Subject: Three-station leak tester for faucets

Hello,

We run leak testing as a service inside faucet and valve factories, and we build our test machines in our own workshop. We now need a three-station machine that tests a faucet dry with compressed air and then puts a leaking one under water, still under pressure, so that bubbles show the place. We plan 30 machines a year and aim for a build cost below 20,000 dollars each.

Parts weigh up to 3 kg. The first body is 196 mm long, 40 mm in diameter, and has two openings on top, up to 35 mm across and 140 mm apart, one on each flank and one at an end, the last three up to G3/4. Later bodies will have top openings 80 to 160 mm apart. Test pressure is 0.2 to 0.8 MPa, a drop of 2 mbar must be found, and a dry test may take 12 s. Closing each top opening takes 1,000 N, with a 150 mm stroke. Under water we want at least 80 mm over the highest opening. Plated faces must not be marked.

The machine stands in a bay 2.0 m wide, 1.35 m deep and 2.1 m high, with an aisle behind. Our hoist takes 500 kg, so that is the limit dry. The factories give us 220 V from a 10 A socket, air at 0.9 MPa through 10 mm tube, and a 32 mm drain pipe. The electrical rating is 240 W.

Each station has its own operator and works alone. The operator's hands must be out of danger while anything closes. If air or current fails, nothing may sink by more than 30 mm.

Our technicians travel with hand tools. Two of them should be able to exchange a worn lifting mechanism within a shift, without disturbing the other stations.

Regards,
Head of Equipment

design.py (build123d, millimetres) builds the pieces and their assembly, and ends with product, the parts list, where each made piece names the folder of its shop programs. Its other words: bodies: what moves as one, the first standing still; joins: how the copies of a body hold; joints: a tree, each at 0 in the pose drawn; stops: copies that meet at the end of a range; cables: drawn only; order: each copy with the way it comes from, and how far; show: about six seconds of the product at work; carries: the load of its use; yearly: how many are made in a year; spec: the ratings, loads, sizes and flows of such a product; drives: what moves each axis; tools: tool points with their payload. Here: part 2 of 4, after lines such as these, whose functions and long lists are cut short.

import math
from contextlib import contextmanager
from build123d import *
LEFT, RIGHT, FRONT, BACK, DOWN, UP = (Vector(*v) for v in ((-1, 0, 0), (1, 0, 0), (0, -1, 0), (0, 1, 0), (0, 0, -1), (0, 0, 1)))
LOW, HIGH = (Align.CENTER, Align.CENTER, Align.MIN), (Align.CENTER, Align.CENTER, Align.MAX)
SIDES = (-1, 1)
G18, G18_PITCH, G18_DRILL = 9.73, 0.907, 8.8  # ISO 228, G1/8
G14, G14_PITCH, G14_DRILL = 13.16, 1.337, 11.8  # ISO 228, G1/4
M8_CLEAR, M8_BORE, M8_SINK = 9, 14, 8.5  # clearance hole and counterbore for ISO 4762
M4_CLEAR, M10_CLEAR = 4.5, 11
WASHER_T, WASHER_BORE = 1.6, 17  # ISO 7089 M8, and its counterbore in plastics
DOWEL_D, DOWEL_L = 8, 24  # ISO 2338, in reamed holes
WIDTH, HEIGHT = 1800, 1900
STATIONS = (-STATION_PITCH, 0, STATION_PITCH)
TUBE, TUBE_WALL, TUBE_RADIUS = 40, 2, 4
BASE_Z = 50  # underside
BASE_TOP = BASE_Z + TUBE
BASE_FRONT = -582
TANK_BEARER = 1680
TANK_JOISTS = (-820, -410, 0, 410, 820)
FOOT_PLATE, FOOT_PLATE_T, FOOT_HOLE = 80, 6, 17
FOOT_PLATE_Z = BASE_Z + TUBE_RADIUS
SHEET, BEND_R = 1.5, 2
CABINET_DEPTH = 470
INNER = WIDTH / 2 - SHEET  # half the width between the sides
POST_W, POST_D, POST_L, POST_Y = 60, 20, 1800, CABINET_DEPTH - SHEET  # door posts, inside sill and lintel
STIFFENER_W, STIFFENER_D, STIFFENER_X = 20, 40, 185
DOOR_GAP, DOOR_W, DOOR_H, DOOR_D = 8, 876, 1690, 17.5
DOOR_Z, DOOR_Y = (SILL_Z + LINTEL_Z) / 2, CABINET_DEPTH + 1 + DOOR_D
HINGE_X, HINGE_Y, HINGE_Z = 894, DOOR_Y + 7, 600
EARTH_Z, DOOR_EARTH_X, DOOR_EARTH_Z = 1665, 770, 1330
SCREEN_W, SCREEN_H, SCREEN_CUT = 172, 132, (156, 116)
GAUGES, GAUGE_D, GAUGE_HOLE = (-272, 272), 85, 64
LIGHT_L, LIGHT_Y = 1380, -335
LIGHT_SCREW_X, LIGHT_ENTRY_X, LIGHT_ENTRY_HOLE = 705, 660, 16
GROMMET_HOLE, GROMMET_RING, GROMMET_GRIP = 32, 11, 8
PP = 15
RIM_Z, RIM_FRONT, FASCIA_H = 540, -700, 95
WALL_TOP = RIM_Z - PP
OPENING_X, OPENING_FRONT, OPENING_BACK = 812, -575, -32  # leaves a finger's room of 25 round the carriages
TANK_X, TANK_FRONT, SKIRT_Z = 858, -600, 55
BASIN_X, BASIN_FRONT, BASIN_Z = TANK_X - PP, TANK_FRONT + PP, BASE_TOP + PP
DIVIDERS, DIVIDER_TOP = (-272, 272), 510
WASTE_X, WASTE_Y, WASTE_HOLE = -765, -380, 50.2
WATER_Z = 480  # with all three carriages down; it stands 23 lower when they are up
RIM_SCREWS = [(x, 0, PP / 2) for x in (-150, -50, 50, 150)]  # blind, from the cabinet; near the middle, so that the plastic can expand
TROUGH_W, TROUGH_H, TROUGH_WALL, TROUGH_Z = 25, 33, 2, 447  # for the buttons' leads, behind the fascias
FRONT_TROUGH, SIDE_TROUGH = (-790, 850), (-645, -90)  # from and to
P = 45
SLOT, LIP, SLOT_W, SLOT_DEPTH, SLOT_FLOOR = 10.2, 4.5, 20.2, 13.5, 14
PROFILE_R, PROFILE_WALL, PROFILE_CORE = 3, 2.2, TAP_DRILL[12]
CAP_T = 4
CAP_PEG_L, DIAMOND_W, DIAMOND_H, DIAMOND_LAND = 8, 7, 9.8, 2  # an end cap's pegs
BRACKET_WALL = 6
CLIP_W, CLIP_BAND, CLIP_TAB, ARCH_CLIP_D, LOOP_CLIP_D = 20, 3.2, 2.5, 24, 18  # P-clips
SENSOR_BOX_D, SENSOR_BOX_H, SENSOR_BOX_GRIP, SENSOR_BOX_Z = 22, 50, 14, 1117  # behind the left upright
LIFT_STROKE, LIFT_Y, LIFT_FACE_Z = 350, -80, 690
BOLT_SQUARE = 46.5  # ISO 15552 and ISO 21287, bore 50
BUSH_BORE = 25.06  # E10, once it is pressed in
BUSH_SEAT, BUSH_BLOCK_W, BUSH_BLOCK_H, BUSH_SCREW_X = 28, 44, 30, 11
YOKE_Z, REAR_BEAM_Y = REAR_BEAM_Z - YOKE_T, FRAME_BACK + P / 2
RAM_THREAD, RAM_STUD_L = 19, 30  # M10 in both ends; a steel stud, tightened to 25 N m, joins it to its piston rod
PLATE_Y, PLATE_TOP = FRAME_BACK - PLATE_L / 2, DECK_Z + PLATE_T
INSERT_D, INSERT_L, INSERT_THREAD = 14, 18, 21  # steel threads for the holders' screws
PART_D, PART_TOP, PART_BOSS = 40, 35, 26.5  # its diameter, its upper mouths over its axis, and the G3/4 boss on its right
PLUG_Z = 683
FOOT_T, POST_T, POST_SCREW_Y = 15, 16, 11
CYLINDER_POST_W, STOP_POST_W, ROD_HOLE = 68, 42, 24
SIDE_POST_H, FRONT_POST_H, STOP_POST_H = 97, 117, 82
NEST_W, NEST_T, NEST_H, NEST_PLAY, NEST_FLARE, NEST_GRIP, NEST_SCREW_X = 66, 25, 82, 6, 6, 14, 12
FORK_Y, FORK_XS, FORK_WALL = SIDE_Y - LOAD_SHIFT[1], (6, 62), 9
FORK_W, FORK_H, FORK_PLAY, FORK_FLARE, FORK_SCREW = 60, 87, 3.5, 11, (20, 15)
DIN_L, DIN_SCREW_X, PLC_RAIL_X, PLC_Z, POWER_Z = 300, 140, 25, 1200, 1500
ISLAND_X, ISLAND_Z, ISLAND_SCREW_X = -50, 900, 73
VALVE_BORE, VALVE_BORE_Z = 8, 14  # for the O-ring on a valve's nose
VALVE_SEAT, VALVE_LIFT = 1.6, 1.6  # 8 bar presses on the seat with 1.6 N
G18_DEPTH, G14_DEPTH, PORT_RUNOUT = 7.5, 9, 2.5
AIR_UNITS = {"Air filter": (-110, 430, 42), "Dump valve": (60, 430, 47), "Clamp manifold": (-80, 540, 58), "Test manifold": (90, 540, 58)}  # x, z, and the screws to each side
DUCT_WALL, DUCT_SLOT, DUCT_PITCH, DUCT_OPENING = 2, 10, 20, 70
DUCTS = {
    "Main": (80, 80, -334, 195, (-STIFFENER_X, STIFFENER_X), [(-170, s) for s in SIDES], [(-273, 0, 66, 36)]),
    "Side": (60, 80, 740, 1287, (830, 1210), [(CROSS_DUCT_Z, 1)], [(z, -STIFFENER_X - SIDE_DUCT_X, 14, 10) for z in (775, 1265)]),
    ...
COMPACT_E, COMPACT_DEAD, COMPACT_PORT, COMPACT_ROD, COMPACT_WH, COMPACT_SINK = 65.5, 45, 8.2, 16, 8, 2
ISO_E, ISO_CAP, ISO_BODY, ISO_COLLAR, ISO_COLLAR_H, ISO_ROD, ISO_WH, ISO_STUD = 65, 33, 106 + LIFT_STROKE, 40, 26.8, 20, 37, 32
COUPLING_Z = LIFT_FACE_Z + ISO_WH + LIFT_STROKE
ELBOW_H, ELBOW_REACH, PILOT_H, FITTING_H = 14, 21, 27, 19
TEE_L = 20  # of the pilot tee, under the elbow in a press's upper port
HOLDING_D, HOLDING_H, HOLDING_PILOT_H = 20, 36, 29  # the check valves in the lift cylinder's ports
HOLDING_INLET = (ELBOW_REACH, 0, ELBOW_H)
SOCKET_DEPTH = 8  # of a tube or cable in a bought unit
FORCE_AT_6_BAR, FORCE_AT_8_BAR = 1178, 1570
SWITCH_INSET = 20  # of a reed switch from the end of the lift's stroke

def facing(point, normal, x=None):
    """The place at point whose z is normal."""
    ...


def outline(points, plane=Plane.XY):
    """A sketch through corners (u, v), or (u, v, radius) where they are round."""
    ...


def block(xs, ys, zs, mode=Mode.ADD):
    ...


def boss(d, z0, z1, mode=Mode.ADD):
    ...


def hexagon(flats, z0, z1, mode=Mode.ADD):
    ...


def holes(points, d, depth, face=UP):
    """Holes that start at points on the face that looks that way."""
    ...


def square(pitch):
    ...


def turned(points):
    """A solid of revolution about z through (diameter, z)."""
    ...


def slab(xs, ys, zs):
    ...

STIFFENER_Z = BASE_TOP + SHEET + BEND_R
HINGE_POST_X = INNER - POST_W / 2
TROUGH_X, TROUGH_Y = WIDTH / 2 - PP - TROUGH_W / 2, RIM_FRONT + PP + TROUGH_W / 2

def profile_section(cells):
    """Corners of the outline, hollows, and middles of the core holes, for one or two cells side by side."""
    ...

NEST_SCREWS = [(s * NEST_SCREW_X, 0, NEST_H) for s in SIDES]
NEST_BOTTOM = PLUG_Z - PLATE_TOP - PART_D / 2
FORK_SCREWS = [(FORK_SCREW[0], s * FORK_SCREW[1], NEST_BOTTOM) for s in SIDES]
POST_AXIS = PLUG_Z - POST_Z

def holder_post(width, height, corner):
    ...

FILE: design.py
def make_stop_post():
    with BuildPart() as post:
        add(holder_post(STOP_POST_W, STOP_POST_H, 12))
        holes([(POST_T, 0, POST_AXIS)], 10, POST_T, RIGHT)  # M10
    return post.part


def cradle(width, height, d, play, flare, plane):
    """The outline of a block with a seat for a round d on the plugs' height. The seat's floor is flat over the play, and its cheeks flare out from the axis up."""
    axis, half = PLUG_Z - PLATE_TOP, (d + play) / 2
    seat = [(half + flare, height), (half, axis), (half, axis - d / 2, d / 2 - 1)]
    return outline([(-width / 2, 0), (width / 2, 0), (width / 2, height), *seat, *[(-p[0], *p[1:]) for p in seat[::-1]], (-width / 2, height)], plane)


def make_nest():
    """The side plug shifts the part across the flat of the seat, onto the seal block."""
    with BuildPart() as nest:
        extrude(cradle(NEST_W, NEST_H, PART_D, NEST_PLAY, NEST_FLARE, Plane.XZ), amount=NEST_T / 2, both=True)
        holes(NEST_SCREWS, M8_CLEAR, NEST_H)
        holes(NEST_SCREWS, WASHER_BORE, NEST_H - NEST_GRIP)
    return nest.part


def make_fork():
    """Its step carries the part under the rear press. Its fork takes the side boss, and so sets the part's roll and its place along the nests."""
    left, right = FORK_XS
    with BuildPart() as fork:
        extrude(cradle(FORK_W, FORK_H, PART_BOSS, FORK_PLAY, FORK_FLARE, Plane.YZ.offset(left)), amount=right - left)
        block((left, right - FORK_WALL), (-FORK_W, FORK_W), (NEST_BOTTOM, FORK_H), Mode.SUBTRACT)
        holes(FORK_SCREWS, M8_CLEAR, NEST_BOTTOM)
        holes(FORK_SCREWS, WASHER_BORE, NEST_BOTTOM - NEST_GRIP)
    return fork.part


# ---------------------------------------------------------------- standard parts and bought units


def make_cap_screw(d, length):
    head, key = {4: (7, 3), 8: (13, 6), 10: (16, 8)}[d]
    with BuildPart() as screw:
        boss(head, 0, d)
        chamfer(screw.edges().sort_by(Axis.Z)[-1], d / 10)
        boss(d, -length, 0)
        hexagon(key, d / 2, d, Mode.SUBTRACT)
    return screw.part


def make_central_bolt():
    """Its flat head and its neck fit slot 10; the head bears on z = 0."""
    with BuildPart() as bolt:
        add(turned([(0, -30), (10, -30), (12, -29), (12, -LIP - 1), (9.8, -LIP), (9.8, 0), (19.5, 0), (19.5, 3.5), (13, 6.6), (0, 6.6)]))
        hexagon(6, 2, 6.6, Mode.SUBTRACT)
    return bolt.part


def make_dowel():
    return turned([(0, 0), (DOWEL_D - 1.6, 0), (DOWEL_D, 0.8), (DOWEL_D, DOWEL_L - 0.8), (DOWEL_D - 1.6, DOWEL_L), (0, DOWEL_L)])


def make_ram_stud():
    return turned([(0, -RAM_STUD_L), (8.8, -RAM_STUD_L), (10, 0.6 - RAM_STUD_L), (10, 0), (0, 0)])


def make_thread_insert():
    with BuildPart() as sleeve:
        add(turned([(8, -INSERT_L), (INSERT_D - 2, -INSERT_L), (INSERT_D, 1 - INSERT_L), (INSERT_D, 0), (8, 0)]))
        block((-INSERT_D, INSERT_D), (-1, 1), (-2, 0), Mode.SUBTRACT)
    return sleeve.part


def make_tapping_screw(length):
    with BuildPart() as screw:
        add(turned([(0, -length), (0.8, -length), (4.2, 3.4 - length), (4.2, 0), (8, 0), (8, 2), (5.2, 3.5), (0, 3.5)]))
        block((-2, 2), (-0.5, 0.5), (1.6, 4), Mode.SUBTRACT)
        block((-0.5, 0.5), (-2, 2), (1.6, 4), Mode.SUBTRACT)
    return screw.part


def make_nut(d, flats, height):
    with BuildPart() as nut:
        hexagon(flats, 0, height)
        boss(d, 0, height, Mode.SUBTRACT)
    return nut.part


def make_ring(bore, d, height):
    return turned([(bore, 0), (d, 0), (d, height), (bore, height)])


def make_hammer_nut():
    """Drawn turned and tight: its shoulders bear under the lips at z = 0, and the slot runs along x."""
    across = lambda half: [(-4.9, -half, 4.4), (4.9, -half), (4.9, half, 4.4), (-4.9, half)]
    with BuildPart() as nut:
        extrude(outline([(-9.75, 0), (-9.75, -3.5), (-7.25, -6), (7.25, -6), (9.75, -3.5), (9.75, 0)], Plane.YZ), amount=4.9, both=True)
        extrude(outline(across(9.75)), amount=-6, mode=Mode.INTERSECT)
        extrude(outline(across(4.9)), amount=2.5)
        boss(8, -6, 2.5, Mode.SUBTRACT)
    return nut.part


def make_sliding_nut():
    with BuildPart() as nut:
        half = [(5.05, 6), (5.05, 0), (9.75, 0), (9.75, -3.5), (7.25, -6)]
        extrude(outline(half + [(-y, z) for y, z in half[::-1]], Plane.YZ), amount=15, both=True)
        boss(8, -6, 6, Mode.SUBTRACT)
    return nut.part


# Die-cast corner brackets: leg, width, rib, screws along a leg, screws across it
BRACKETS = {"Corner bracket": (45, 43, 4, (27,), (0,)), "Rail bracket": (90, 43, 4, (22.5, 67.5), (0,)), "Head bracket": (90, 90, 7, (22.5, 67.5), (-P / 2, P / 2))}


def make_bracket(kind):
    leg, width, rib, along, across = BRACKETS[kind]
    with BuildPart() as bracket:
        extrude(outline([(0, 0), (leg, 0), (leg, BRACKET_WALL), (BRACKET_WALL, leg), (0, leg)], Plane.XZ), amount=width / 2, both=True)
        block((BRACKET_WALL, leg), (rib - width / 2, width / 2 - rib), (BRACKET_WALL, leg), Mode.SUBTRACT)
        holes([(a, c, 0) for a in along for c in across], M8_CLEAR, BRACKET_WALL, DOWN)
        holes([(0, c, a) for a in along for c in across], M8_CLEAR, BRACKET_WALL, LEFT)
    return bracket.part


def make_end_cap(cells):
    """Its round peg is pressed into a core hole. A double cap's second peg is a diamond pin: it keeps the cap from turning, and allows the cores' pitch 0.4 either way."""
    first, *others = profile_section(cells)[2]
    half = [(DIAMOND_LAND / 2, -DIAMOND_H / 2), (DIAMOND_W / 2, 0), (DIAMOND_LAND / 2, DIAMOND_H / 2)]
    with BuildPart() as cap:
        with BuildSketch():
            RectangleRounded(cells * P, P, PROFILE_R)
        extrude(amount=CAP_T)
        chamfer(cap.edges().group_by(Axis.Z)[-1], 0.8)
        with Locations((first, 0)):
            Cylinder(PROFILE_CORE / 2 + 0.01, CAP_PEG_L, align=HIGH)
        for x in others:
            extrude(outline([(x + s * u, s * v) for s in SIDES for u, v in half]), amount=CAP_PEG_L, dir=DOWN)
    return cap.part


def make_clamping_lever():
    with BuildPart() as lever:
        for x, z, w, h in ((0, 21.7, 6.8, 5.5), (23, 26.7, 6, 4.6), (51, 37.8, 7, 4.8), (78, 42.6, 7.5, 4.4)):
            with BuildSketch(Plane((x, 0, z), x_dir=BACK, z_dir=RIGHT)):
                Ellipse(w, h)
        loft()
        add(turned([(0, -35), (6.4, -35), (8, -34), (8, 0), (16, 0), (16, 8), (22, 8), (19.5, 29), (16, 31), (0, 31)]))
    return lever.part


def make_bush():
    return turned([(BUSH_BORE, -20), (BUSH_SEAT - 1.4, -20), (BUSH_SEAT, -18.8), (BUSH_SEAT, 0), (35, 0), (35, 1.5), (BUSH_BORE + 1, 1.5), (BUSH_BORE, 1)])


def make_levelling_foot():
    with BuildPart() as foot:
        add(turned([(0, 0), (80, 0), (80, 5), (36, 14), (30, 18.5), (12, 18.5), (12, 26), (16, 26), (16, 84), (14, 85), (0, 85)]))
        hexagon(24, 26, 35)
    return foot.part


def ring_of(count, radius, d, start=0):
    return [(Vector(radius, 0).rotate(Axis.Z, start + 360 * k / count), d) for k in range(count)]


# A sealing grommet has one tight hole for each line: its place, and the line's diameter
GROMMETS = {
    "Bundle": ring_of(9, GROMMET_RING, 6) + [(Vector(), 7)],
    "Lift": ring_of(2, 8, 6, 135) + ring_of(2, 8, 3, 45),
    "Ledge": ring_of(8, GROMMET_RING, 5) + ring_of(3, 3.8, 5),
    "Blind": [],
}


def make_grommet(kind):
    with BuildPart() as grommet:
        add(turned([(0, -GROMMET_GRIP), (GROMMET_HOLE - 1, -GROMMET_GRIP), (GROMMET_HOLE + 3, -SHEET), (GROMMET_HOLE, -SHEET), (GROMMET_HOLE, 0), (39, 0), (38, 2.2), (0, 2.2)]))
        for point, d in GROMMETS[kind]:
            holes([point + UP * 2.2], d, GROMMET_GRIP + 2.2)
    return grommet.part


def clip_axis(d):
    """The middle of a P-clip's loop, from the foot of its screw."""
    return Vector(d / 2 + CLIP_BAND + 9, 0, d / 2 + CLIP_BAND)


def make_clip(d):
    with BuildPart() as clip:
        block((-CLIP_W / 2, clip_axis(d).X), (-CLIP_W / 2, CLIP_W / 2), (0, CLIP_TAB))
        with Locations(facing(clip_axis(d), BACK)):
            Cylinder(d / 2 + CLIP_BAND - 0.1, CLIP_W)
            Cylinder(d / 2, CLIP_W, mode=Mode.SUBTRACT)
        holes([(0, 0, CLIP_TAB)], 8.4, CLIP_TAB)
    return clip.part


def make_profile_tie():
    with BuildPart() as tie:
        with BuildSketch():
            with Locations((0, 3.3)):
                RectangleRounded(P + 2.6, P + 9.2, PROFILE_R + 1.3)
                RectangleRounded(P, P + 6.6, PROFILE_R, mode=Mode.SUBTRACT)
        extrude(amount=2.4, both=True)
        block((P / 2 + 1, P / 2 + 6), (12, 20), (-4, 4))
    return tie.part


RING = 8.9  # nine 6 mm tubes lie on this radius, round the switches' cable
BUNDLE_D, LOOP_D = 2 * RING + 6, 12.4


def make_round_tie(d):
    with BuildPart() as tie:
        add(make_ring(d - 0.4, d + 2.2, 4.8))
        block((d / 2, d / 2 + 5), (-4, 4), (-1.5, 6.3))
    return tie.part


def make_duct(kind):
    """Its floor is z = 0. The fingers end in a bead for the lid, and are broken out where ducts meet."""
    width, depth, start, end, screws, openings, cuts = DUCTS[kind]
    out = width / 2
    half = [(out, 0), (out, depth - 3), (out + 0.5, depth - 3), (out + 0.5, depth), (out - DUCT_WALL, depth), (out - DUCT_WALL, DUCT_WALL)]
    with BuildPart() as duct:
        extrude(outline(half + [(-y, z) for y, z in half[::-1]], Plane.YZ.offset(start)), amount=end - start)
        with Locations(*[(x, 0, 8) for x in duct_slots(kind)]):
            Box(DUCT_SLOT, width + 2, depth, align=LOW, mode=Mode.SUBTRACT)
        for x, side in openings:
            block((x - DUCT_OPENING / 2, x + DUCT_OPENING / 2), (0, side * width), (8, depth), Mode.SUBTRACT)
        for x, y, length, across in cuts:
            with BuildSketch():
                with Locations((x, y)):
                    SlotOverall(length, across)
            extrude(amount=DUCT_WALL, mode=Mode.SUBTRACT)
        if screws:
            holes([(x, 0, DUCT_WALL) for x in screws], M4_CLEAR, DUCT_WALL)
    return duct.part


def duct_slots(kind):
    start, end = DUCTS[kind][2:4]
    return range(math.ceil((start + DUCT_SLOT) / DUCT_PITCH) * DUCT_PITCH, end - DUCT_SLOT + 1, DUCT_PITCH)


def make_duct_lid(kind):
    width, depth, start, end = DUCTS[kind][:4]
    out = width / 2
    half = [(out + 2, depth + 1.5), (out + 2, depth - 5), (out, depth - 4), (out, depth - 3), (out + 0.5, depth - 3), (out + 0.5, depth)]
    with BuildPart() as lid:
        extrude(outline(half + [(-y, z) for y, z in half[::-1]], Plane.YZ.offset(start)), amount=end - start, dir=RIGHT)
    return lid.part


# ---------------------------------------------------------------- pneumatics


def make_lift_cylinder():
    """ISO 15552. The front face lies on z = 0, and the ports face +y."""
    with BuildPart() as body:
        with Locations((0, 0, -ISO_CAP / 2), (0, 0, ISO_CAP / 2 - ISO_BODY)):
            Box(ISO_E, ISO_E, ISO_CAP)
        fillet(body.edges().filter_by(Axis.Z), 6.5)
        with BuildSketch(Plane.XY.offset(-ISO_CAP)):
            RectangleRounded(ISO_E - 3, ISO_E - 3, 7.8)
            with PolarLocations(ISO_E / 2 - 1.5, 4):
                Rectangle(9, 5.2, mode=Mode.SUBTRACT)  # sensor slots
        extrude(amount=2 * ISO_CAP - ISO_BODY)
        boss(ISO_COLLAR, 0, ISO_COLLAR_H)
        boss(ISO_COLLAR, -ISO_BODY - 4, -ISO_BODY)
        boss(50, ISO_CAP - ISO_BODY, -ISO_CAP, Mode.SUBTRACT)
        boss(ISO_ROD + 0.2, -ISO_CAP, ISO_COLLAR_H, Mode.SUBTRACT)
        holes([(x, y, 0) for x, y in square(BOLT_SQUARE)], 8, 16)
        holes([(0, ISO_E / 2, z) for z in (-ISO_CAP / 2, ISO_CAP / 2 - ISO_BODY)], G14, 10, BACK)
    return body.part


def make_lift_rod():
    bottom = ISO_CAP - ISO_BODY + 0.1
    with BuildPart() as rod:
        boss(49.8, bottom, -ISO_CAP - LIFT_STROKE - 0.1)  # piston
        boss(ISO_ROD, bottom, ISO_WH)
        with Locations((17, 0, ISO_WH - 3.5), (-17, 0, ISO_WH - 3.5)):
            Box(17, ISO_ROD, 7, mode=Mode.SUBTRACT)
        boss(16, ISO_WH, ISO_WH + ISO_STUD)
    return rod.part


COUPLING_L = YOKE_Z - COUPLING_Z


def make_rod_coupling():
    with BuildPart() as coupling:
        hexagon(24, 0, 26)
        add(turned([(0, 26), (30, 26), (34, 28), (34, COUPLING_L - 12), (30, COUPLING_L - 10), (0, COUPLING_L - 10)]))
        hexagon(24, COUPLING_L - 10, COUPLING_L)
        boss(16, COUPLING_L, COUPLING_L + 34)
        boss(16, 0, ISO_STUD + 3, Mode.SUBTRACT)
    return coupling.part


def make_compact_cylinder(stroke):
    """ISO 21287. The rear face lies on z = 0, the rod comes out at +z, and the ports face -y."""
    length, cap = COMPACT_DEAD + stroke, 2 * COMPACT_PORT
    with BuildPart() as body:
        with BuildSketch():
            RectangleRounded(COMPACT_E, COMPACT_E, 6.5)
            with PolarLocations(COMPACT_E / 2, 3, 0, 270):
                Rectangle(9, 5.2, mode=Mode.SUBTRACT)  # sensor slots
                with Locations((0, -14), (0, 14)):
                    Rectangle(6, 5, mode=Mode.SUBTRACT)
        extrude(amount=length)
        boss(48, 0, 5, Mode.SUBTRACT)  # the rear cover, behind its circlip
        boss(36, 0.5, 5)
        holes([(x, y, 0) for x, y in square(BOLT_SQUARE)], 11.5, COMPACT_SINK, DOWN)
        boss(COMPACT_ROD + 0.2, cap, length, Mode.SUBTRACT)
        for z, face in ((0, DOWN), (length, UP)):
            holes([(x, y, z) for x, y in square(BOLT_SQUARE)], 8, 16, face)
        holes([(0, -COMPACT_E / 2, z) for z in (COMPACT_PORT, length - COMPACT_PORT)], G18, 7.5, FRONT)
    return body.part


def make_compact_rod(stroke):
    top = COMPACT_DEAD + stroke + COMPACT_WH
    with BuildPart() as rod:
        boss(COMPACT_ROD, 2 * COMPACT_PORT + 0.1, top)
        with Locations((11.5, 0, top), (-11.5, 0, top)):
            Box(10, COMPACT_ROD, COMPACT_WH - 1, align=HIGH, mode=Mode.SUBTRACT)
        boss(10, top - 16, top, Mode.SUBTRACT)
    return rod.part


def make_elbow(thread, stud, flats):
    """The hexagon seats on z = 0, and a 6 mm tube goes in from +x."""
    with BuildPart() as elbow:
        boss(thread, -stud, 0)
        hexagon(flats, 0, 5)
        boss(12.4, 5, ELBOW_H + 6.5)
        with Locations(facing((0, 0, ELBOW_H), RIGHT)):
            Cylinder(6, ELBOW_REACH, align=LOW)
        boss(min(4.2, thread / 2), -stud, ELBOW_H + 2, Mode.SUBTRACT)
        holes([(ELBOW_REACH, 0, ELBOW_H)], 6.2, 17, RIGHT)
        holes([(ELBOW_REACH, 0, ELBOW_H)], min(4, thread / 2 - 0.2), ELBOW_REACH, RIGHT)
    return elbow.part


def needle(z):
    """A throttle's locknut and knob."""
    hexagon(8, z, z + 2.5)
    boss(4, z + 2.5, z + 5.5)
    boss(9, z + 5.5, z + 9.5)


def make_throttle_elbow():
    with BuildPart() as elbow:
        add(make_elbow(G18, 6, 13))
        needle(ELBOW_H + 6.5)
    return elbow.part


def pilot_socket(z, way=RIGHT):
    """A 4 mm tube goes in from that side."""
    with Locations(facing((0, 0, z), way)):
        Cylinder(4.5, ELBOW_REACH, align=LOW)
    holes([way * ELBOW_REACH + UP * z], 4.2, SOCKET_DEPTH, way)


def make_lift_tee():
    """A G1/4 elbow with a second socket, for the pilot tube."""
    with BuildPart() as tee:
        add(make_elbow(G14, 8, 17))
        boss(12.4, ELBOW_H + 6.5, PILOT_H + 6)
        pilot_socket(PILOT_H)
    return tee.part


def make_press_valve():
    """A throttle elbow with a check valve, whose pilot tube goes in from -x."""
    with BuildPart() as valve:
        add(make_elbow(G18, 6, 13))
        boss(12.4, ELBOW_H + 6.5, PILOT_H + 6)
        pilot_socket(PILOT_H, LEFT)
        needle(PILOT_H + 6)
    return valve.part


def make_pilot_tee():
    """Its stem lies in an elbow's socket. A 6 mm tube goes in from +z, and a 4 mm tube beside it."""
    pitch = PILOT_H - ELBOW_H
    with BuildPart() as branch:
        boss(6.2, -12, 0)
        boss(12, 0, TEE_L)
        block((0, pitch), (-4.5, 4.5), (0, TEE_L))
        with Locations((pitch, 0, 0)):
            Cylinder(4.5, TEE_L, align=LOW)
        boss(4, -12, TEE_L, Mode.SUBTRACT)
        holes([(0, 0, TEE_L)], 6.2, 17)
        holes([(pitch, 0, TEE_L)], 4.2, SOCKET_DEPTH)
        holes([(pitch, 0, TEE_L)], 2.5, TEE_L - 1)
        block((0, pitch), (-1, 1), (1, 3), Mode.SUBTRACT)
    return branch.part


def make_holding_valve(throttled=False):
    """The hexagon seats on z = 0; its G1/4 inlet and its pilot socket face +x."""
    with BuildPart() as valve:
        boss(G14, -8, 0)
        hexagon(17, 0, 5)
        boss(HOLDING_D, 5, HOLDING_H)
        with Locations(facing((0, 0, ELBOW_H), RIGHT)):
            Cylinder(8.5, ELBOW_REACH, align=LOW)
        boss(4.2, -8, ELBOW_H + 2, Mode.SUBTRACT)
        holes([HOLDING_INLET], G14, G14_DEPTH, RIGHT)
        holes([HOLDING_INLET], 4, ELBOW_REACH, RIGHT)
        pilot_socket(HOLDING_PILOT_H)
        if throttled:
            needle(HOLDING_H)
    return valve.part


def make_fitting():
    with BuildPart() as fitting:
        boss(G18, -6, 0)
        hexagon(13, 0, 5)
        boss(11.8, 5, FITTING_H)
        boss(4.5, -6, 2, Mode.SUBTRACT)
        boss(6.2, 2, FITTING_H, Mode.SUBTRACT)
    return fitting.part


def make_silencer():
    with BuildPart() as silencer:
        add(turned([(4.5, -6), (G18, -6), (G18, 0), (11, 0), (11, 5), (8, 18), (0, 18), (0, 14), (4.5, 14)]))
        with BuildSketch():
            RegularPolygon(6.5, 6, major_radius=False)
            Circle(2.25, mode=Mode.SUBTRACT)
        extrude(amount=4)
    return silencer.part


def make_bulkhead():
    with BuildPart() as union:
        hexagon(24, 0, 6)
        boss(20, -24, 0)
        boss(18, 6, 16)
        boss(10.2, -24, 16, Mode.SUBTRACT)
    return union.part


SWITCH_LEAD = (2.3, 0, 13)


def make_reed_switch():
    """Lies in a sensor slot along z; the cylinder's face is x = 0."""
    with BuildPart() as switch:
        block((-4.5, 4.5), (-2.6, 2.6), (-13, 13))
        holes([SWITCH_LEAD], 3.2, 4)
    return switch.part


# The sensor box has its back on z = 0, and y points down. The plugs' leads come up beside their tubes.
PLUG_LEADS = [(x, SENSOR_BOX_H / 2, 2.2) for x in (-18.3, -15, 15, 18.3)]
PRESS_LEADS = [(P / 2, y, z) for y in (-8, -16) for z in (4, 10)]
BOX_CABLE = (P / 2, 14, SENSOR_BOX_D / 2)


def make_sensor_box():
    with BuildPart() as box:
        Box(P, SENSOR_BOX_H, SENSOR_BOX_D, align=LOW)
        chamfer(box.edges().group_by(Axis.Z)[-1], 2)
        holes([(0, 0, SENSOR_BOX_D)], M8_CLEAR, SENSOR_BOX_D)
        holes([(0, 0, SENSOR_BOX_D)], M8_BORE, SENSOR_BOX_D - SENSOR_BOX_GRIP)
        holes(PLUG_LEADS, 3.1, SOCKET_DEPTH, BACK)
        holes(PRESS_LEADS, 3.1, SOCKET_DEPTH, RIGHT)
        holes([BOX_CABLE], 7.2, SOCKET_DEPTH, RIGHT)
    return box.part


# Units on the mounting plates have their back on y = 0. Each socket is a place, in DUMP_PORTS with the diameter of its tube or cable.
ISLAND_H, ISLAND_ROWS = 100, (20, 45)
ISLAND_PORTS = {"side": -30, "front": -10, "rear press": 10, "front press": 30, "lift": 50}
ISLAND_THROTTLES = {"side": (-35, -15), "front": (-35, -15), "lift": (-15,)}  # the lift's is for its way down
SOCKET_Y = 56
ISLAND_SUPPLY, ISLAND_PLUG, ISLAND_RETURN = (-50, 45, -ISLAND_H / 2), (-10, SOCKET_Y, ISLAND_H / 2), (30, SOCKET_Y, ISLAND_H / 2)


def mounting_flange(screw_x, height):
    block((-screw_x - 7, screw_x + 7), (0, 5), (-height / 2, height / 2))
    holes([(s * screw_x, 5, 0) for s in SIDES], M4_CLEAR, 5, BACK)


def make_valve_island():
    half = ISLAND_H / 2
    with BuildPart() as island:
        mounting_flange(ISLAND_SCREW_X, 40)
        block((-65, 65), (0, 66), (-half, half))
        for x in ISLAND_PORTS.values():
            block((x - 8, x + 8), (66, 92), (-half, half - 28))  # valve
            block((x - 9, x + 9), (66, 96), (half - 27, half))  # coils
        with Locations(*[facing((ISLAND_PORTS[name], 92, z), BACK) for name, zs in ISLAND_THROTTLES.items() for z in zs]):
            Cylinder(4.5, 10, align=LOW)  # the throttles' knobs face the door
        holes([(x, y, -half) for x in ISLAND_PORTS.values() for y in ISLAND_ROWS], 6.2, SOCKET_DEPTH, DOWN)
        holes([ISLAND_SUPPLY], 8.2, SOCKET_DEPTH, DOWN)
        holes([ISLAND_PLUG], 7.2, SOCKET_DEPTH)
        holes([ISLAND_RETURN], 5.2, SOCKET_DEPTH)
    return island.part


SEAT_VALVE_H, SEAT_Z, NOSE_RING_Z, ARMATURE = 58, -13.5, -19.5, (10, 2, 24)
VALVE_LEAD = (0, -8, SEAT_VALVE_H - 6)


def make_seat_valve():
    """The hexagon seats on z = 0. Air passes through the nose, the seat inside it, and the cross holes."""
    nose, (d, low, high) = VALVE_BORE - 0.1, ARMATURE
    with BuildPart() as valve:
        add(turned([(0, NOSE_RING_Z - 3), (nose - 1, NOSE_RING_Z - 3), (nose, NOSE_RING_Z - 2.5), (nose, NOSE_RING_Z - 1), (5.6, NOSE_RING_Z - 1), (5.6, NOSE_RING_Z + 1), (nose, NOSE_RING_Z + 1),
                    (nose, -7), (G14, -7), (G14, 0), (0, 0)]))
        hexagon(17, 0, 6)
        boss(24, 6, SEAT_VALVE_H - 12)
        block((-8, 8), (-8, 8), (SEAT_VALVE_H - 12, SEAT_VALVE_H))
        boss(VALVE_SEAT, NOSE_RING_Z - 3, SEAT_Z, Mode.SUBTRACT)
        boss(4.1, SEAT_Z, low, Mode.SUBTRACT)
        boss(d + 0.1, low, high + VALVE_LIFT, Mode.SUBTRACT)
        with Locations((0, 0, SEAT_Z + 1.5)):
            Box(2 * nose, 3, 3, mode=Mode.SUBTRACT)
        holes([VALVE_LEAD], 4.2, SOCKET_DEPTH, FRONT)
    return valve.part


def make_plunger():
    """Down on its valve's seat. The coil draws the armature with about 6 N, against a spring of 3 N."""
    d, low, high = ARMATURE
    return turned([(0, SEAT_Z), (4, SEAT_Z), (4, low + 0.2), (d, low + 0.2), (d, high), (0, high)])


def make_o_ring(bore, cord):
    with BuildPart() as ring:
        Torus((bore + cord) / 2, cord / 2)
    return ring.part


SENSOR_H = 62


def make_pressure_sensor():
    with BuildPart() as sensor:
        boss(G18, -6, 0)
        hexagon(19, 0, 8)
        boss(21, 8, SENSOR_H - 14)
        boss(12, SENSOR_H - 14, SENSOR_H)
        holes([(0, 0, SENSOR_H)], 4.2, SOCKET_DEPTH)
    return sensor.part


FILTER_Y = 40
FILTER_INLET, FILTER_OUTLETS = (-30, FILTER_Y, 0), [(30, FILTER_Y + 13 + 7 * s, 12 * s) for s in SIDES]


def make_filter():
    with BuildPart() as unit:
        mounting_flange(AIR_UNITS["Air filter"][2], 30)
        block((-30, 30), (0, FILTER_Y + 28), (-25, 25))
        with Locations((0, FILTER_Y, 0)):
            add(turned([(0, -150), (12, -150), (12, -135), (44, -120), (48, -25), (40, -25), (40, 60), (36, 64), (0, 64)]))
        holes([FILTER_INLET], 10.2, SOCKET_DEPTH, LEFT)
        holes(FILTER_OUTLETS, 8.2, SOCKET_DEPTH, RIGHT)
    return unit.part


DUMP_PORTS = {"in": ((-20, SOCKET_Y, 40), 8), "lead": ((0, SOCKET_Y, 40), 6), "out": ((20, SOCKET_Y, 40), 8)}


def make_dump_valve():
    with BuildPart() as unit:
        mounting_flange(AIR_UNITS["Dump valve"][2], 40)
        block((-35, 35), (0, 70), (-40, 40))
        for s in SIDES:
            block((s * 3, s * 33), (70, 105), (-15, 25))  # a coil for each channel
        with Locations((0, 35, -40)):
            Cylinder(16, 60, align=HIGH)  # silencer
        for point, d in DUMP_PORTS.values():
            holes([point], d + 0.2, SOCKET_DEPTH)
    return unit.part


# The feed, then a port for each station: x and the tube's diameter
MANIFOLDS = {"Clamp manifold": [(-40, 8), (-20, 8), (0, 8), (20, 8)], "Test manifold": [(-30, 8), (-10, 6), (10, 6), (30, 6)]}
MANIFOLD_Y, MANIFOLD_TOP = 20, 12
SWITCH_PORT = (40, MANIFOLD_Y, MANIFOLD_TOP)


def manifold(kind):
    with BuildPart() as unit:
        mounting_flange(AIR_UNITS[kind][2], 2 * MANIFOLD_TOP)
        block((-50, 50), (0, 35), (-MANIFOLD_TOP, MANIFOLD_TOP))
        for x, d in MANIFOLDS[kind]:
            holes([(x, MANIFOLD_Y, MANIFOLD_TOP)], d + 0.2, SOCKET_DEPTH)
    return unit.part


def make_clamp_manifold():
    with BuildPart() as unit:
        add(manifold("Clamp manifold"))
        holes([SWITCH_PORT], G18, G18_DEPTH)
    return unit.part


def make_test_manifold():
    return manifold("Test manifold")


WASTE_L, UNION_H, DRAIN_DROP, DRAIN_REACH = 30, 11, 42, 33


def make_waste():
    return turned([(40, -WASTE_L), (50, -WASTE_L), (50, 0), (76, 0), (72, 3), (40, 3)])


def make_waste_elbow():
    """The waste's end is fused into the socket, down to z = 0. The shop's 32 mm drain pipe is pushed in from -x, under the base; with the standpipe out, a rod clears the elbow from above."""
    with BuildPart() as elbow:
        add(turned([(0, -DRAIN_DROP - 19), (44, -DRAIN_DROP - 19), (44, -4), (58, -4), (58, UNION_H), (50, UNION_H), (50, 0), (38, 0), (38, -DRAIN_DROP - 16), (0, -DRAIN_DROP - 16)]))
        with Locations(facing((-DRAIN_REACH, 0, -DRAIN_DROP), RIGHT)):
            Cylinder(19, DRAIN_REACH - 12, align=LOW)
        boss(38, -DRAIN_DROP - 16, 0, Mode.SUBTRACT)
        holes([(-DRAIN_REACH, 0, -DRAIN_DROP)], 32, DRAIN_REACH, LEFT)
    return elbow.part


def make_standpipe():
    return turned([(34, -20), (40, -20), (40, 3), (46, 3), (46, 9), (40, 9), (40, WATER_Z - BASIN_Z), (34, WATER_Z - BASIN_Z)])


# ---------------------------------------------------------------- controls; a panel's face is z = 0

SCREEN_DEPTH, SCREEN_WINDOW = 42, (122, 72)


def make_screen():
    with BuildPart() as screen:
        with BuildSketch():
            RectangleRounded(SCREEN_W, SCREEN_H, 4)
        extrude(amount=7)
        chamfer(screen.edges().group_by(Axis.Z)[-1], 3)
        Box(SCREEN_CUT[0] - 1, SCREEN_CUT[1] - 1, SCREEN_DEPTH, align=HIGH)
        with Locations((0, 0, 4)):
            Box(*SCREEN_WINDOW, 3, align=LOW, mode=Mode.SUBTRACT)
        holes([(0, 0, -SCREEN_DEPTH)], 6.2, SOCKET_DEPTH, DOWN)
    return screen.part


def make_screen_glass():
    return slab(*[(-size / 2, size / 2) for size in SCREEN_WINDOW], (4, 5))


def make_screen_clip():
    with BuildPart() as clamp:
        with BuildSketch(Plane.XY.offset(-SHEET)):
            Rectangle(SCREEN_CUT[0] + 12, SCREEN_CUT[1] + 8)
            Rectangle(SCREEN_CUT[0] - 1, SCREEN_CUT[1] - 1, mode=Mode.SUBTRACT)
        extrude(amount=-12)
    return clamp.part


DIAL_D, GAUGE_DEPTH = 70, 45


def make_gauge():
    with BuildPart() as case:
        add(turned([(0, -GAUGE_DEPTH), (14, -GAUGE_DEPTH), (14, -28), (GAUGE_HOLE - 1, -28), (GAUGE_HOLE - 1, 0), (GAUGE_D, 0), (GAUGE_D, 3), (DIAL_D + 6, 10), (DIAL_D, 10), (DIAL_D, 2), (0, 2)]))
        holes([(0, 0, -GAUGE_DEPTH)], 6.2, SOCKET_DEPTH, DOWN)
    return case.part


def make_gauge_dial():
    with BuildPart() as dial:
        boss(DIAL_D, 2, 3)
        boss(2, 3, 5)
        with BuildSketch(Plane.XY.offset(3)):
            with PolarLocations(DIAL_D / 2 - 6, 21, -45, 270, endpoint=True):
                Rectangle(6, 0.8)
        extrude(amount=-0.3, mode=Mode.SUBTRACT)
    return dial.part


def make_gauge_pointer():
    with BuildPart() as pointer:
        boss(7, 3.5, 5.5)
        extrude(outline([(-12, -1.8), (28, -0.4), (28, 0.4), (-12, 1.8)], Plane.XY.offset(4.5)), amount=0.6)
        boss(2, 3, 5, Mode.SUBTRACT)
    return pointer.part


def make_gauge_window():
    return turned([(0, 7.5), (DIAL_D, 7.5), (DIAL_D, 9.5), (0, 9.5)])


REGULATOR_DEPTH = 70
REGULATOR_IN, REGULATOR_OUT, REGULATOR_GAUGE = ((x, y, -REGULATOR_DEPTH) for x, y in ((-14, 0), (14, 0), (0, 16)))


def snap_stem(z, way):
    """A stem with a bead, over which a knob or a contact block snaps."""
    return turned([(d, z + way * h) for d, h in ((0, 0), (17.2, 0), (17.2, 2), (18, 2), (18, 3), (16.6, 5), (0, 5))])


def make_regulator():
    with BuildPart() as body:
        boss(30, -SHEET, 10)
        add(snap_stem(10, 1))
        block((-26, 26), (-26, 26), (-REGULATOR_DEPTH, -SHEET))
        holes([REGULATOR_IN, REGULATOR_OUT], 8.2, SOCKET_DEPTH, DOWN)
        holes([REGULATOR_GAUGE], 6.2, SOCKET_DEPTH, DOWN)
    return body.part


def make_regulator_knob():
    with BuildPart() as knob:
        add(turned([(0, 10), (46, 10), (44, 34), (38, 38), (0, 38)]))
        with PolarLocations(24, 10):
            Cylinder(2.5, 80, mode=Mode.SUBTRACT)
        add(snap_stem(10, 1), mode=Mode.SUBTRACT)
    return knob.part


SHUTOFF_DEPTH = 60
SHUTOFF_IN, SHUTOFF_OUT = ((x, 0, -SHUTOFF_DEPTH) for x in (-11, 11))


def make_shutoff_valve():
    with BuildPart() as body:
        boss(30, -SHEET, 10)
        add(snap_stem(10, 1))
        block((-22, 22), (-22, 22), (-SHUTOFF_DEPTH, -SHEET))
        holes([SHUTOFF_IN, SHUTOFF_OUT], 10.2, SOCKET_DEPTH, DOWN)
    return body.part


def make_shutoff_knob():
    with BuildPart() as knob:
        boss(40, 10, 17)
        block((-18, 18), (-4, 4), (17, 30))
        holes([(10, 4, 23.5)], 7, 8, BACK)  # for the padlock
        add(snap_stem(10, 1), mode=Mode.SUBTRACT)
    return knob.part


LAMP_DEPTH = 42


def make_lamp():
    with BuildPart() as body:
        boss(31, 0, 3)
        boss(22, -LAMP_DEPTH, 0)
        holes([(0, 0, -LAMP_DEPTH)], 4.2, SOCKET_DEPTH, DOWN)
    return body.part


def make_buzzer():
    with BuildPart() as buzzer:
        add([make_lamp(), make_lens()])
        with PolarLocations(5, 6):
            with Locations((0, 0, 13)):
                Cylinder(1, 6, mode=Mode.SUBTRACT)
    return buzzer.part

def make_lens():
    with BuildPart() as lens:
        boss(29, 3, 13)
        fillet(lens.edges().group_by(Axis.Z)[-1], 4)
    return lens.part


STOP_NECK, CONTACT_DEPTH = 13, 47


def make_stop_body():
    with BuildPart() as body:
        add(turned([(0, -STOP_NECK), (22, -STOP_NECK), (22, 0), (29.5, 0), (29.5, 10), (27.5, 11), (18.3, 11), (18.3, 5), (0, 5)]))
        add(snap_stem(-STOP_NECK, -1))
    return body.part


def make_stop_head():
    with BuildPart() as head:
        boss(42, 20, 34)
        fillet(head.edges().group_by(Axis.Z)[-1], 8)
        fillet(head.edges().group_by(Axis.Z)[0], 1.5)
        boss(18.2, 10, 21)
    return head.part


def make_contact_block():
    with BuildPart() as contacts:
        block((-14.75, 14.75), (-14.75, 14.75), (-STOP_NECK - 6, -STOP_NECK))
        block((-19, 19), (-10, 10), (-CONTACT_DEPTH, -STOP_NECK - 6))
        add(snap_stem(-STOP_NECK, -1), mode=Mode.SUBTRACT)
        for face in (LEFT, RIGHT):
            holes([(face.X * 19, y, 8 - CONTACT_DEPTH) for y in (-5, 5)], 5.2, 6, face)
    return contacts.part


def make_selector():
    with BuildPart() as head:
        add(turned([(0, -STOP_NECK), (22, -STOP_NECK), (22, 0), (30, 0), (30, 7.5), (27, 9), (0, 9)]))
        add(snap_stem(-STOP_NECK, -1))
        with BuildSketch(Plane.XY.offset(9)):
            RectangleRounded(8, 27, 3.5)
        extrude(amount=16, taper=3)
        holes([(4, -6, 17)], 6, 8, RIGHT)  # for the padlock
    return head.part


ISOLATOR_LEADS = [(x, 22, -60) for x in (-8, 8)]


def make_isolator_block():
    with BuildPart() as contacts:
        block((-22, 22), (-22, 22), (-72, -STOP_NECK))
        add(snap_stem(-STOP_NECK, -1), mode=Mode.SUBTRACT)
        holes(ISOLATOR_LEADS, 5.2, SOCKET_DEPTH, BACK)
    return contacts.part


BUTTON_DEPTH = 47


def make_button_body():
    with BuildPart() as body:
        add(turned([(0, -BUTTON_DEPTH), (20, -BUTTON_DEPTH), (20, -16), (22, -16), (22, 0), (29, 0), (29, 3), (26, 4.5), (20.2, 4.5), (20.2, 1), (0, 1)]))
        for face in (LEFT, RIGHT):
            holes([(face.X * 10, y, 8 - BUTTON_DEPTH) for y in (-4, 4)], 5.2, 6, face)
    return body.part


def make_button_cap():
    return turned([(0, 1), (20, 1), (20, 4.2), (18, 5), (0, 5)])


def make_gland():
    with BuildPart() as gland:
        add(turned([(9.2, -8), (20, -8), (20, 0), (24, 0), (24, 19), (20, 25), (14, 27), (9.2, 27)]))
        for z0, z1 in ((0, 6), (8, 17)):
            hexagon(25, z0, z1)
        boss(9.2, -8, 27, Mode.SUBTRACT)
    return gland.part


def make_work_light():
    """Hangs under z = 0."""
    with BuildPart() as batten:
        block((-LIGHT_L / 2, LIGHT_L / 2), (-22, 22), (-26, 0))
        block((-LIGHT_SCREW_X - 10, LIGHT_SCREW_X + 10), (-12, 12), (-3, 0))
        holes([(s * LIGHT_SCREW_X, 0, 0) for s in SIDES], M4_CLEAR, 3)
        holes([(LIGHT_ENTRY_X, 0, 0)], 7.2, SOCKET_DEPTH)
    return batten.part


def make_diffuser():
    with BuildPart() as diffuser:
        extrude(outline([(-20, -26), (-20, -56, 19), (20, -56, 19), (20, -26)], Plane.YZ), amount=LIGHT_L / 2, both=True)
    return diffuser.part


def make_din_rail():
    """EN 60715, TH 35 x 7.5."""
    half = [(0, 13.5), (6.5, 13.5), (6.5, 17.5), (7.5, 17.5), (7.5, 12.5), (1, 12.5)]
    with BuildPart() as rail:
        extrude(outline(half + [(y, -z) for y, z in half[::-1]], Plane.YZ), amount=DIN_L / 2, both=True)
        holes([(s * DIN_SCREW_X, 1, 0) for s in SIDES], M4_CLEAR, 1, BACK)
    return rail.part


DIN_H = 90
# Width, depth, and the terminals on top and below: x and the cable's diameter
DIN_UNITS = {
    "Controller": (200, 80, {"buzzer": (-80, 4), "red": (-60, 4), "green": (-40, 4), "screen": (-20, 6), "power": (0, 7), "stop": (20, 4), "relay": (60, 6)},
                   {"reset": (-80, 5), "up": (-60, 3), "down": (-40, 3), "island": (20, 7), "fill": (40, 4), "sensor": (60, 4), "vent": (80, 4)}),
    "Two-hand relay": (68, 110, {"controller": (-20, 6), "power": (0, 5), "island": (20, 5)}, {"left hand": (-20, 5), "right hand": (0, 5), "switches": (20, 7)}),
    "Breaker": (36, 75, {"earth": (-10, 3), "mains": (4, 9)}, {"supply earth": (-8, 3), "switch": (8, 5)}),
    "Power supply": (55, 115, {"out": (0, 6)}, {"in": (-17, 5), "earth": (5, 3)}),
    "Safety relay": (90, 110, {"valves": (-10, 6), "power": (10, 6)},
                     {"stop 1": (-36, 4), "stop 2": (-24, 4), "stop 3": (-12, 4), "dump": (0, 6), "ledge": (12, 5), "main": (24, 5), "reset": (36, 5)}),
    "Terminal block": (112, 70, {"in": (-25, 6), "relay": (0, 6), "valves": (25, 6)},
                       {"power 1": (-48, 7), "power 2": (-36, 7), "power 3": (-24, 7), "valves 1": (-12, 5), "valves 2": (0, 5), "valves 3": (12, 5), "light": (24, 6), "lamp": (36, 4), "pressure": (48, 4)}),
}


def make_din_unit(kind):
    width, depth, above, below = DIN_UNITS[kind]
    half, across = DIN_H / 2, (-width / 2, width / 2)
    with BuildPart() as unit:
        extrude(outline([(3, -half), (68, -half), (68, -23), (depth, -23), (depth, 23), (68, 23), (68, half), (3, half)], Plane.YZ), amount=width / 2, both=True)
        block(across, (3, 7.5), (-16, 16), Mode.SUBTRACT)
        block(across, (6.5, 7.5), (-17.5, 17.5), Mode.SUBTRACT)  # the clip reaches behind the rail's flanges
        for face, terminals in ((UP, above), (DOWN, below)):
            for x, d in terminals.values():
                holes([(x, SOCKET_Y, face.Z * half)], d + 0.2, SOCKET_DEPTH, face)
    return unit.part


STUD_FLANGE, LUG_T, LUG_WIRE = 1, 0.8, (24, 0, 2.6)


def make_earth_stud():
    return turned([(0, 0), (7.5, 0), (7.5, STUD_FLANGE), (6, STUD_FLANGE), (6, 16), (0, 16)])


def make_ring_terminal():
    with BuildPart() as lug:
        add(make_ring(6.4, 12, LUG_T))
        block((5, 14), (-2, 2), (0, LUG_T))
        with Locations(facing((12, 0, 2.6), RIGHT)):
            Cylinder(2.6, 12, align=LOW)
        holes([LUG_WIRE], 3.2, SOCKET_DEPTH, RIGHT)
    return lug.part


PLUG_BODY = (44, 36, 30)


def make_mains_plug():
    """GB 1002, 10 A. The cord goes in from +x."""
    length, width, height = PLUG_BODY
    with BuildPart() as plug:
        Box(length, width, height, align=LOW)
        fillet(plug.edges().filter_by(Axis.X), 8)
        for y, z, angle in ((0, 22, 0), (-7.9, 11, -30), (7.9, 11, 30)):
            with Locations((-length / 2 - 9, y, z)):
                Box(18, 1.5, 6.4, rotation=(angle, 0, 0))
        holes([(length / 2, 0, height / 2)], 9.2, SOCKET_DEPTH, RIGHT)
    return plug.part


# ---------------------------------------------------------------- door fittings, in the door's frame

LOCK_L, HINGE_RISE = 40, HINGE_Y - POST_Y


def make_lock_barrel():
    with BuildPart() as barrel:
        boss(19, -LOCK_L, 0)
        Box(20, 16, 2 * LOCK_L, mode=Mode.INTERSECT)
        add(turned([(0, 0), (23, 0), (23, 1.5), (21, 2.5), (0, 2.5)]))
        boss(13.1, -LOCK_L, 2.5, Mode.SUBTRACT)
    return barrel.part


def make_lock_cam():
    with BuildPart() as plug:
        boss(13, -LOCK_L - 0.5, 2.5)
        extrude(outline([(-8, -8, 7), (45, -8, 3), (45, 8, 3), (-8, 8, 7)], Plane.XY.offset(-LOCK_L - 2.5)), amount=2)
        block((-1.15, 1.15), (-3.9, 3.9), (-14, 2.5), Mode.SUBTRACT)  # keyway
    return plug.part


def make_hinge_base():
    """The pin lies along y through the origin."""
    with BuildPart() as base:
        block((-5, 4), (-50, 50), (-HINGE_RISE, 5 - HINGE_RISE))  # welding foot
        for ys in ((-30, -15), (15, 30)):
            block((-4, 4), ys, (-HINGE_RISE, 0))
            with Locations(facing((0, ys[0], 0), BACK)):
                Cylinder(6, 15, align=LOW)
        with Locations(facing((0, 0, 0), BACK)):
            Cylinder(3, 40)
    return base.part


def make_hinge_leaf():
    door_edge = DOOR_GAP + DOOR_W - HINGE_X
    with BuildPart() as leaf:
        with Locations(facing((0, 0, 0), BACK)):
            Cylinder(6, 29.8)
        block((door_edge, 0), (-14.9, 14.9), (-4, 4))
        block((door_edge, door_edge + 3), (-14.9, 14.9), (-8, 0))
        block((door_edge, door_edge + 3), (-50, 50), (-21, -8))  # welding flange
        holes([(0, 15, 0)], 6.1, 30, BACK)
    return leaf.part


# ---------------------------------------------------------------- where each copy goes, and in which order

PLACES, BODIES, JOINS, ORDER = {}, {"frame": []}, [], []
JOINTS, STOPS, DRIVES, TOOLS, CABLES = [], [], [], [], []
benches, exits = [ORDER], [()]


def xyz(vector):
    return [round(v, 3) + 0.0 for v in vector]


def axis_of(place, way=UP):
    return (place * Pos(way)).position - place.position


def put(piece, place, body="frame"):
    PLACES.setdefault(piece, []).append(place)
    name = f"{piece}-{len(PLACES[piece])}"
    BODIES.setdefault(body, []).append(name)
    return name


def step(names, *moves, **words):
    """The moves lead from the place outward."""
    moves = moves and moves + exits[-1]
    if len(moves) == 1:
        words |= {"from": xyz(moves[0].normalized()), "travel": round(moves[0].length, 1)}
    elif moves:
        words["path"] = [xyz(move) for move in moves]
    benches[-1].append({"put": list(names), **words})


def fit(piece, places, *moves, body="frame"):
    names = [put(piece, place, body) for place in places]
    step(names, *moves)
    return names


def insert(pieces, places, travel, body="frame"):
    """Each copy, or each unit of several pieces, comes in along its own z."""
    names, ways = [], {}
    for place in places:
        unit = [put(piece, place, body) for piece in ([pieces] if isinstance(pieces, str) else pieces)]
        key = (tuple(xyz(axis_of(place))), unit[0] if len(unit) > 1 else None)
        ways.setdefault(key, []).extend(unit)
        names.append(unit[0])
    for (way, _), together in ways.items():
        step(together, Vector(way) * travel)
    return names


def screw(d, length, places, body="frame", travel=None):
    return insert(f"Screw M{d}x{length}", places, travel or length + 10, body)


def washered(length, places, travel, body="frame"):
    """M8 screws with a washer."""
    insert("Washer M8", places, travel, body)
    screw(8, length, [place * Pos(Z=WASHER_T) for place in places], body, travel)


def tie(piece, place, body="frame"):
    name = put(piece, place, body)
    step([name], in_place="tied")
    return name


def join(kind, names, *others):
    JOINS.extend([name, other, kind] for name in names for other in others)


@contextmanager
def way_out(*moves):
    """What is fitted within goes on this way to the open."""
    exits.append(moves)
    yield
    exits.pop()


@contextmanager
def group(name, *moves):
    benches.append([])
    with way_out():
        yield
    steps = benches.pop()
    benches[-1].append({"group": name, "steps": steps})
    step(["@" + name], *moves)


def slot_nut(point, normal, along):
    """A hammer nut under the point where a screw enters a profile's face."""
    return facing(Vector(*point) - normal * LIP, normal, along)


def copies(piece, part):
    return [place * part for place in PLACES[piece]]


def build_base():
    """MIG welded, with fillets all round."""
    z, joist_x = BASE_Z + TUBE / 2, WIDTH / 2 - TUBE / 2
    bearers = fit("Cabinet bearer", [facing((-WIDTH / 2, TUBE / 2, z), RIGHT)])
    joists = fit("Cabinet joist", [facing((x, TUBE, z), BACK) for x in (-joist_x, 0, joist_x)], UP * 60)
    bearers += fit("Cabinet bearer", [facing((-WIDTH / 2, CABINET_DEPTH - TUBE / 2, z), RIGHT)], BACK * 60)
    tank_joists = fit("Tank joist", [facing((x, BASE_FRONT + TUBE, z), BACK) for x in TANK_JOISTS], UP * 60)
    front = fit("Tank bearer", [facing((-TANK_BEARER / 2, BASE_FRONT + TUBE / 2, z), RIGHT)], FRONT * 60)
    join("weld", joists, *bearers)
    join("weld", tank_joists, bearers[0], *front)
    inset, feet = (TUBE + FOOT_PLATE) / 2, []
    for s, joist, tank_joist in zip(SIDES, joists[::2], tank_joists[::4]):
        for x, y, tubes in ((TANK_JOISTS[-1], BASE_FRONT + TUBE / 2 + inset, (tank_joist, front[0])), (TANK_JOISTS[-1], TUBE / 2 - inset, (tank_joist, bearers[0])), (joist_x, CABINET_DEPTH - TUBE / 2 - inset, (joist, bearers[1]))):
            feet.append(Pos(s * (x - inset), y))
            plate = fit("Foot plate", [feet[-1] * Pos(Z=FOOT_PLATE_Z)], UP * 60)
            join("weld", plate, *tubes, *insert("Weld nut", [feet[-1] * Pos(Z=FOOT_PLATE_Z + FOOT_PLATE_T)], 40))
    insert("Nut M16", [foot * facing((0, 0, FOOT_PLATE_Z), DOWN) for foot in feet], 40)  # locks the setting from below
    fit("Levelling foot", feet, DOWN * 70)
    return bearers + joists


def door_frame(side, y):
    return facing((0, y, DOOR_Z), BACK, RIGHT * side)


BY_THE_DOOR = BACK * 900
BY_THE_HATCH = UP * 300
EARTH = facing((STATIONS[-1] + STIFFENER_X, SHEET + STIFFENER_D, EARTH_Z), BACK, LEFT)


def post_earth(side):
    return facing((side * (INNER - POST_W), POST_Y - POST_D / 2, DOOR_EARTH_Z), LEFT * side, DOWN)


def door_earth(side):
    return facing((side * DOOR_EARTH_X, DOOR_Y - SHEET, DOOR_EARTH_Z), FRONT, DOWN)


def fit_earth_lug(stud, travel, body="frame"):
    for k, piece in enumerate(("Earth lug", "Toothed washer", "Nut M6")):
        insert(piece, [stud * Pos(Z=STUD_FLANGE + k * LUG_T)], travel, body)


def build_cabinet(base):
    """Stitch welded on the base from inside, ground flush at the corners, and powder coated as one, with the earth studs and threads masked."""
    floor = fit("Cabinet floor", [Pos()], UP * 250)
    panel = fit("Panel", [Pos()], FRONT * 60)
    stiffeners = fit("Stiffener", [Pos(x + s * STIFFENER_X, SHEET + STIFFENER_D / 2, STIFFENER_Z) for x in STATIONS for s in SIDES], BACK * 60)
    backing = fit("Backing plate", [Pos(x, SHEET, 0) for x in STATIONS], BACK * 60)
    soffit = fit("Soffit", [Pos()], UP * 60)
    hood = fit("Hood", [Pos()], FRONT * 25, UP * 300)
    post = lambda x, s: facing((x, POST_Y - POST_D / 2, DOOR_Z - s * POST_L / 2), UP * s, RIGHT * s)
    centre = fit("Door post", [post(0, 1)], RIGHT * 1000)
    posts = [fit("Door post", [post(s * HINGE_POST_X, s)], RIGHT * s * 100)[0] for s in SIDES]
    sides = [fit("Cabinet side", [Pos(s * (INNER + SHEET / 2), 0, 0)], RIGHT * s * 60)[0] for s in SIDES]
    join("weld", floor, *base, *panel, *stiffeners, *sides, *centre, *posts)
    join("weld", panel, *stiffeners, *backing, *soffit, *sides)
    join("weld", hood, *soffit, *sides, *centre, *posts)
    join("weld", soffit, *sides)
    for s, hinge_post, side in zip(SIDES, posts, sides):
        with way_out(BY_THE_DOOR):
            join("weld", [hinge_post], side, *insert("Earth stud", [post_earth(s)], 60))
    for k, stiffener in enumerate(stiffeners):
        join("weld", [stiffener], backing[k // 2])
    join("weld", insert("Earth stud", [EARTH], BY_THE_DOOR.length), stiffeners[-1])
    return panel[0], soffit[0], posts


def build_tank():
    """Extrusion welded watertight, and set on the base. Screws from the cabinet draw its rim to the panel, and no hole leads through its walls."""
    with group("tank", UP * 100, FRONT * 760):
        floor = fit("Tank floor", [Pos(Z=BASE_TOP)])
        back = fit("Tank back", [facing((0, 0, 0), FRONT)], BACK * 40)
        dividers = fit("Divider", [facing((x, 0, 0), RIGHT) for x in DIVIDERS], UP * 450)
        sides = [fit("Tank side", [facing((s * (TANK_X - PP / 2), 0, 0), RIGHT)], RIGHT * s * 40)[0] for s in SIDES]
        front = fit("Tank front", [facing((0, BASIN_FRONT, 0), FRONT)], FRONT * 40)
        ledge = fit("Ledge", [Pos(Z=WALL_TOP)], UP * 40)
        rims = fit("Side rim", [Pos(x, 0, WALL_TOP) for x in (-WIDTH / 2, OPENING_X)], UP * 40)
        back_rim = fit("Back rim", [Pos(Z=WALL_TOP)], UP * 40)
        fascia = fit("Front fascia", [facing((0, RIM_FRONT + PP, 0), FRONT)], FRONT * 40)
        aprons = [fit("Side fascia", [facing((s * (WIDTH - PP) / 2, 0, 0), RIGHT)], RIGHT * s * 40)[0] for s in SIDES]
        join("weld", sides + dividers, *floor, *back, *front)
        join("weld", floor, *back, *front)
        join("weld", ledge, *front, *rims, *fascia, *aprons)
        join("weld", back_rim, *back, *rims)
        join("weld", fascia, *aprons)
        for rim, side, apron in zip(rims, sides, aprons):
            join("weld", [rim], side, apron)
        join("weld", fit("Front trough", [facing((FRONT_TROUGH[0], TROUGH_Y, TROUGH_Z), RIGHT, BACK)], DOWN * 60), *fascia)
        join("weld", fit("Side trough", [facing((TROUGH_X, SIDE_TROUGH[0], TROUGH_Z), BACK, LEFT)], DOWN * 420), aprons[1])
        drain = Pos(WASTE_X, WASTE_Y, BASIN_Z)
        waste = fit("Waste", [drain], UP * 60)
        join("weld", waste, *floor, *fit("Waste elbow", [drain * Pos(Z=-WASTE_L)], DOWN * 60))
        join("press", fit("Standpipe", [drain], UP * 60), *waste)  # it sits on an O-ring, and is pulled out to empty the tank
    insert("Rim screw", [facing((x, SHEET, WALL_TOP + z), BACK) for x, _, z in RIM_SCREWS], 550)


def bracket_holes(kind, place):
    """Each as (point on the profile, the face's normal, the leg's direction), for the leg along x and the leg along z."""
    _, _, _, along, across = BRACKETS[kind]
    x, z = axis_of(place, RIGHT), axis_of(place)
    return [[(place.position + leg * a + z.cross(x) * c, normal, leg) for a in along for c in across] for leg, normal in ((x, z), (z, x))]


def fit_bracket(kind, place, body):
    with way_out(FRONT * 600):
        fit(kind, [place], axis_of(place, RIGHT + UP) * 40, body=body)
        screw(8, 16, [facing(p + normal * BRACKET_WALL, normal) for leg in bracket_holes(kind, place) for p, normal, _ in leg], body, BRACKETS[kind][0] + 20)


def slide_in(nuts, move, body):
    return fit("Hammer nut", nuts, move, body=body)


def air_drive(name, on, cylinder, rod, at, way, stroke, speed):
    JOINTS.append({"name": name, "type": "slide", "on": on, "moves": name, "at": xyz(at), "axis": xyz(way), "range": sorted((0, stroke))})
    DRIVES.append({"joint": name, "by": [cylinder, rod], "rated": FORCE_AT_6_BAR, "peak": FORCE_AT_8_BAR, "speed": speed})


def lift_valves(x):
    return [facing((x + ISO_E / 2, LIFT_Y, LIFT_FACE_Z - drop), RIGHT, way) for drop, way in ((ISO_CAP / 2, DOWN), (ISO_BODY - ISO_CAP / 2, UP))]


def lift_tees(x):
    return [facing((valve * Pos(HOLDING_INLET)).position, axis_of(valve, RIGHT), BACK) for valve in lift_valves(x)]


def lift_switches(x):
    y = LIFT_Y - ISO_E / 2 + 1.5
    return [facing((x, y, LIFT_FACE_Z - drop), way, FRONT) for drop, way in ((ISO_CAP + SWITCH_INSET, DOWN), (ISO_BODY - ISO_CAP - SWITCH_INSET, UP))]


def on_panel(x, z):
    return facing((x, 0, z), FRONT)
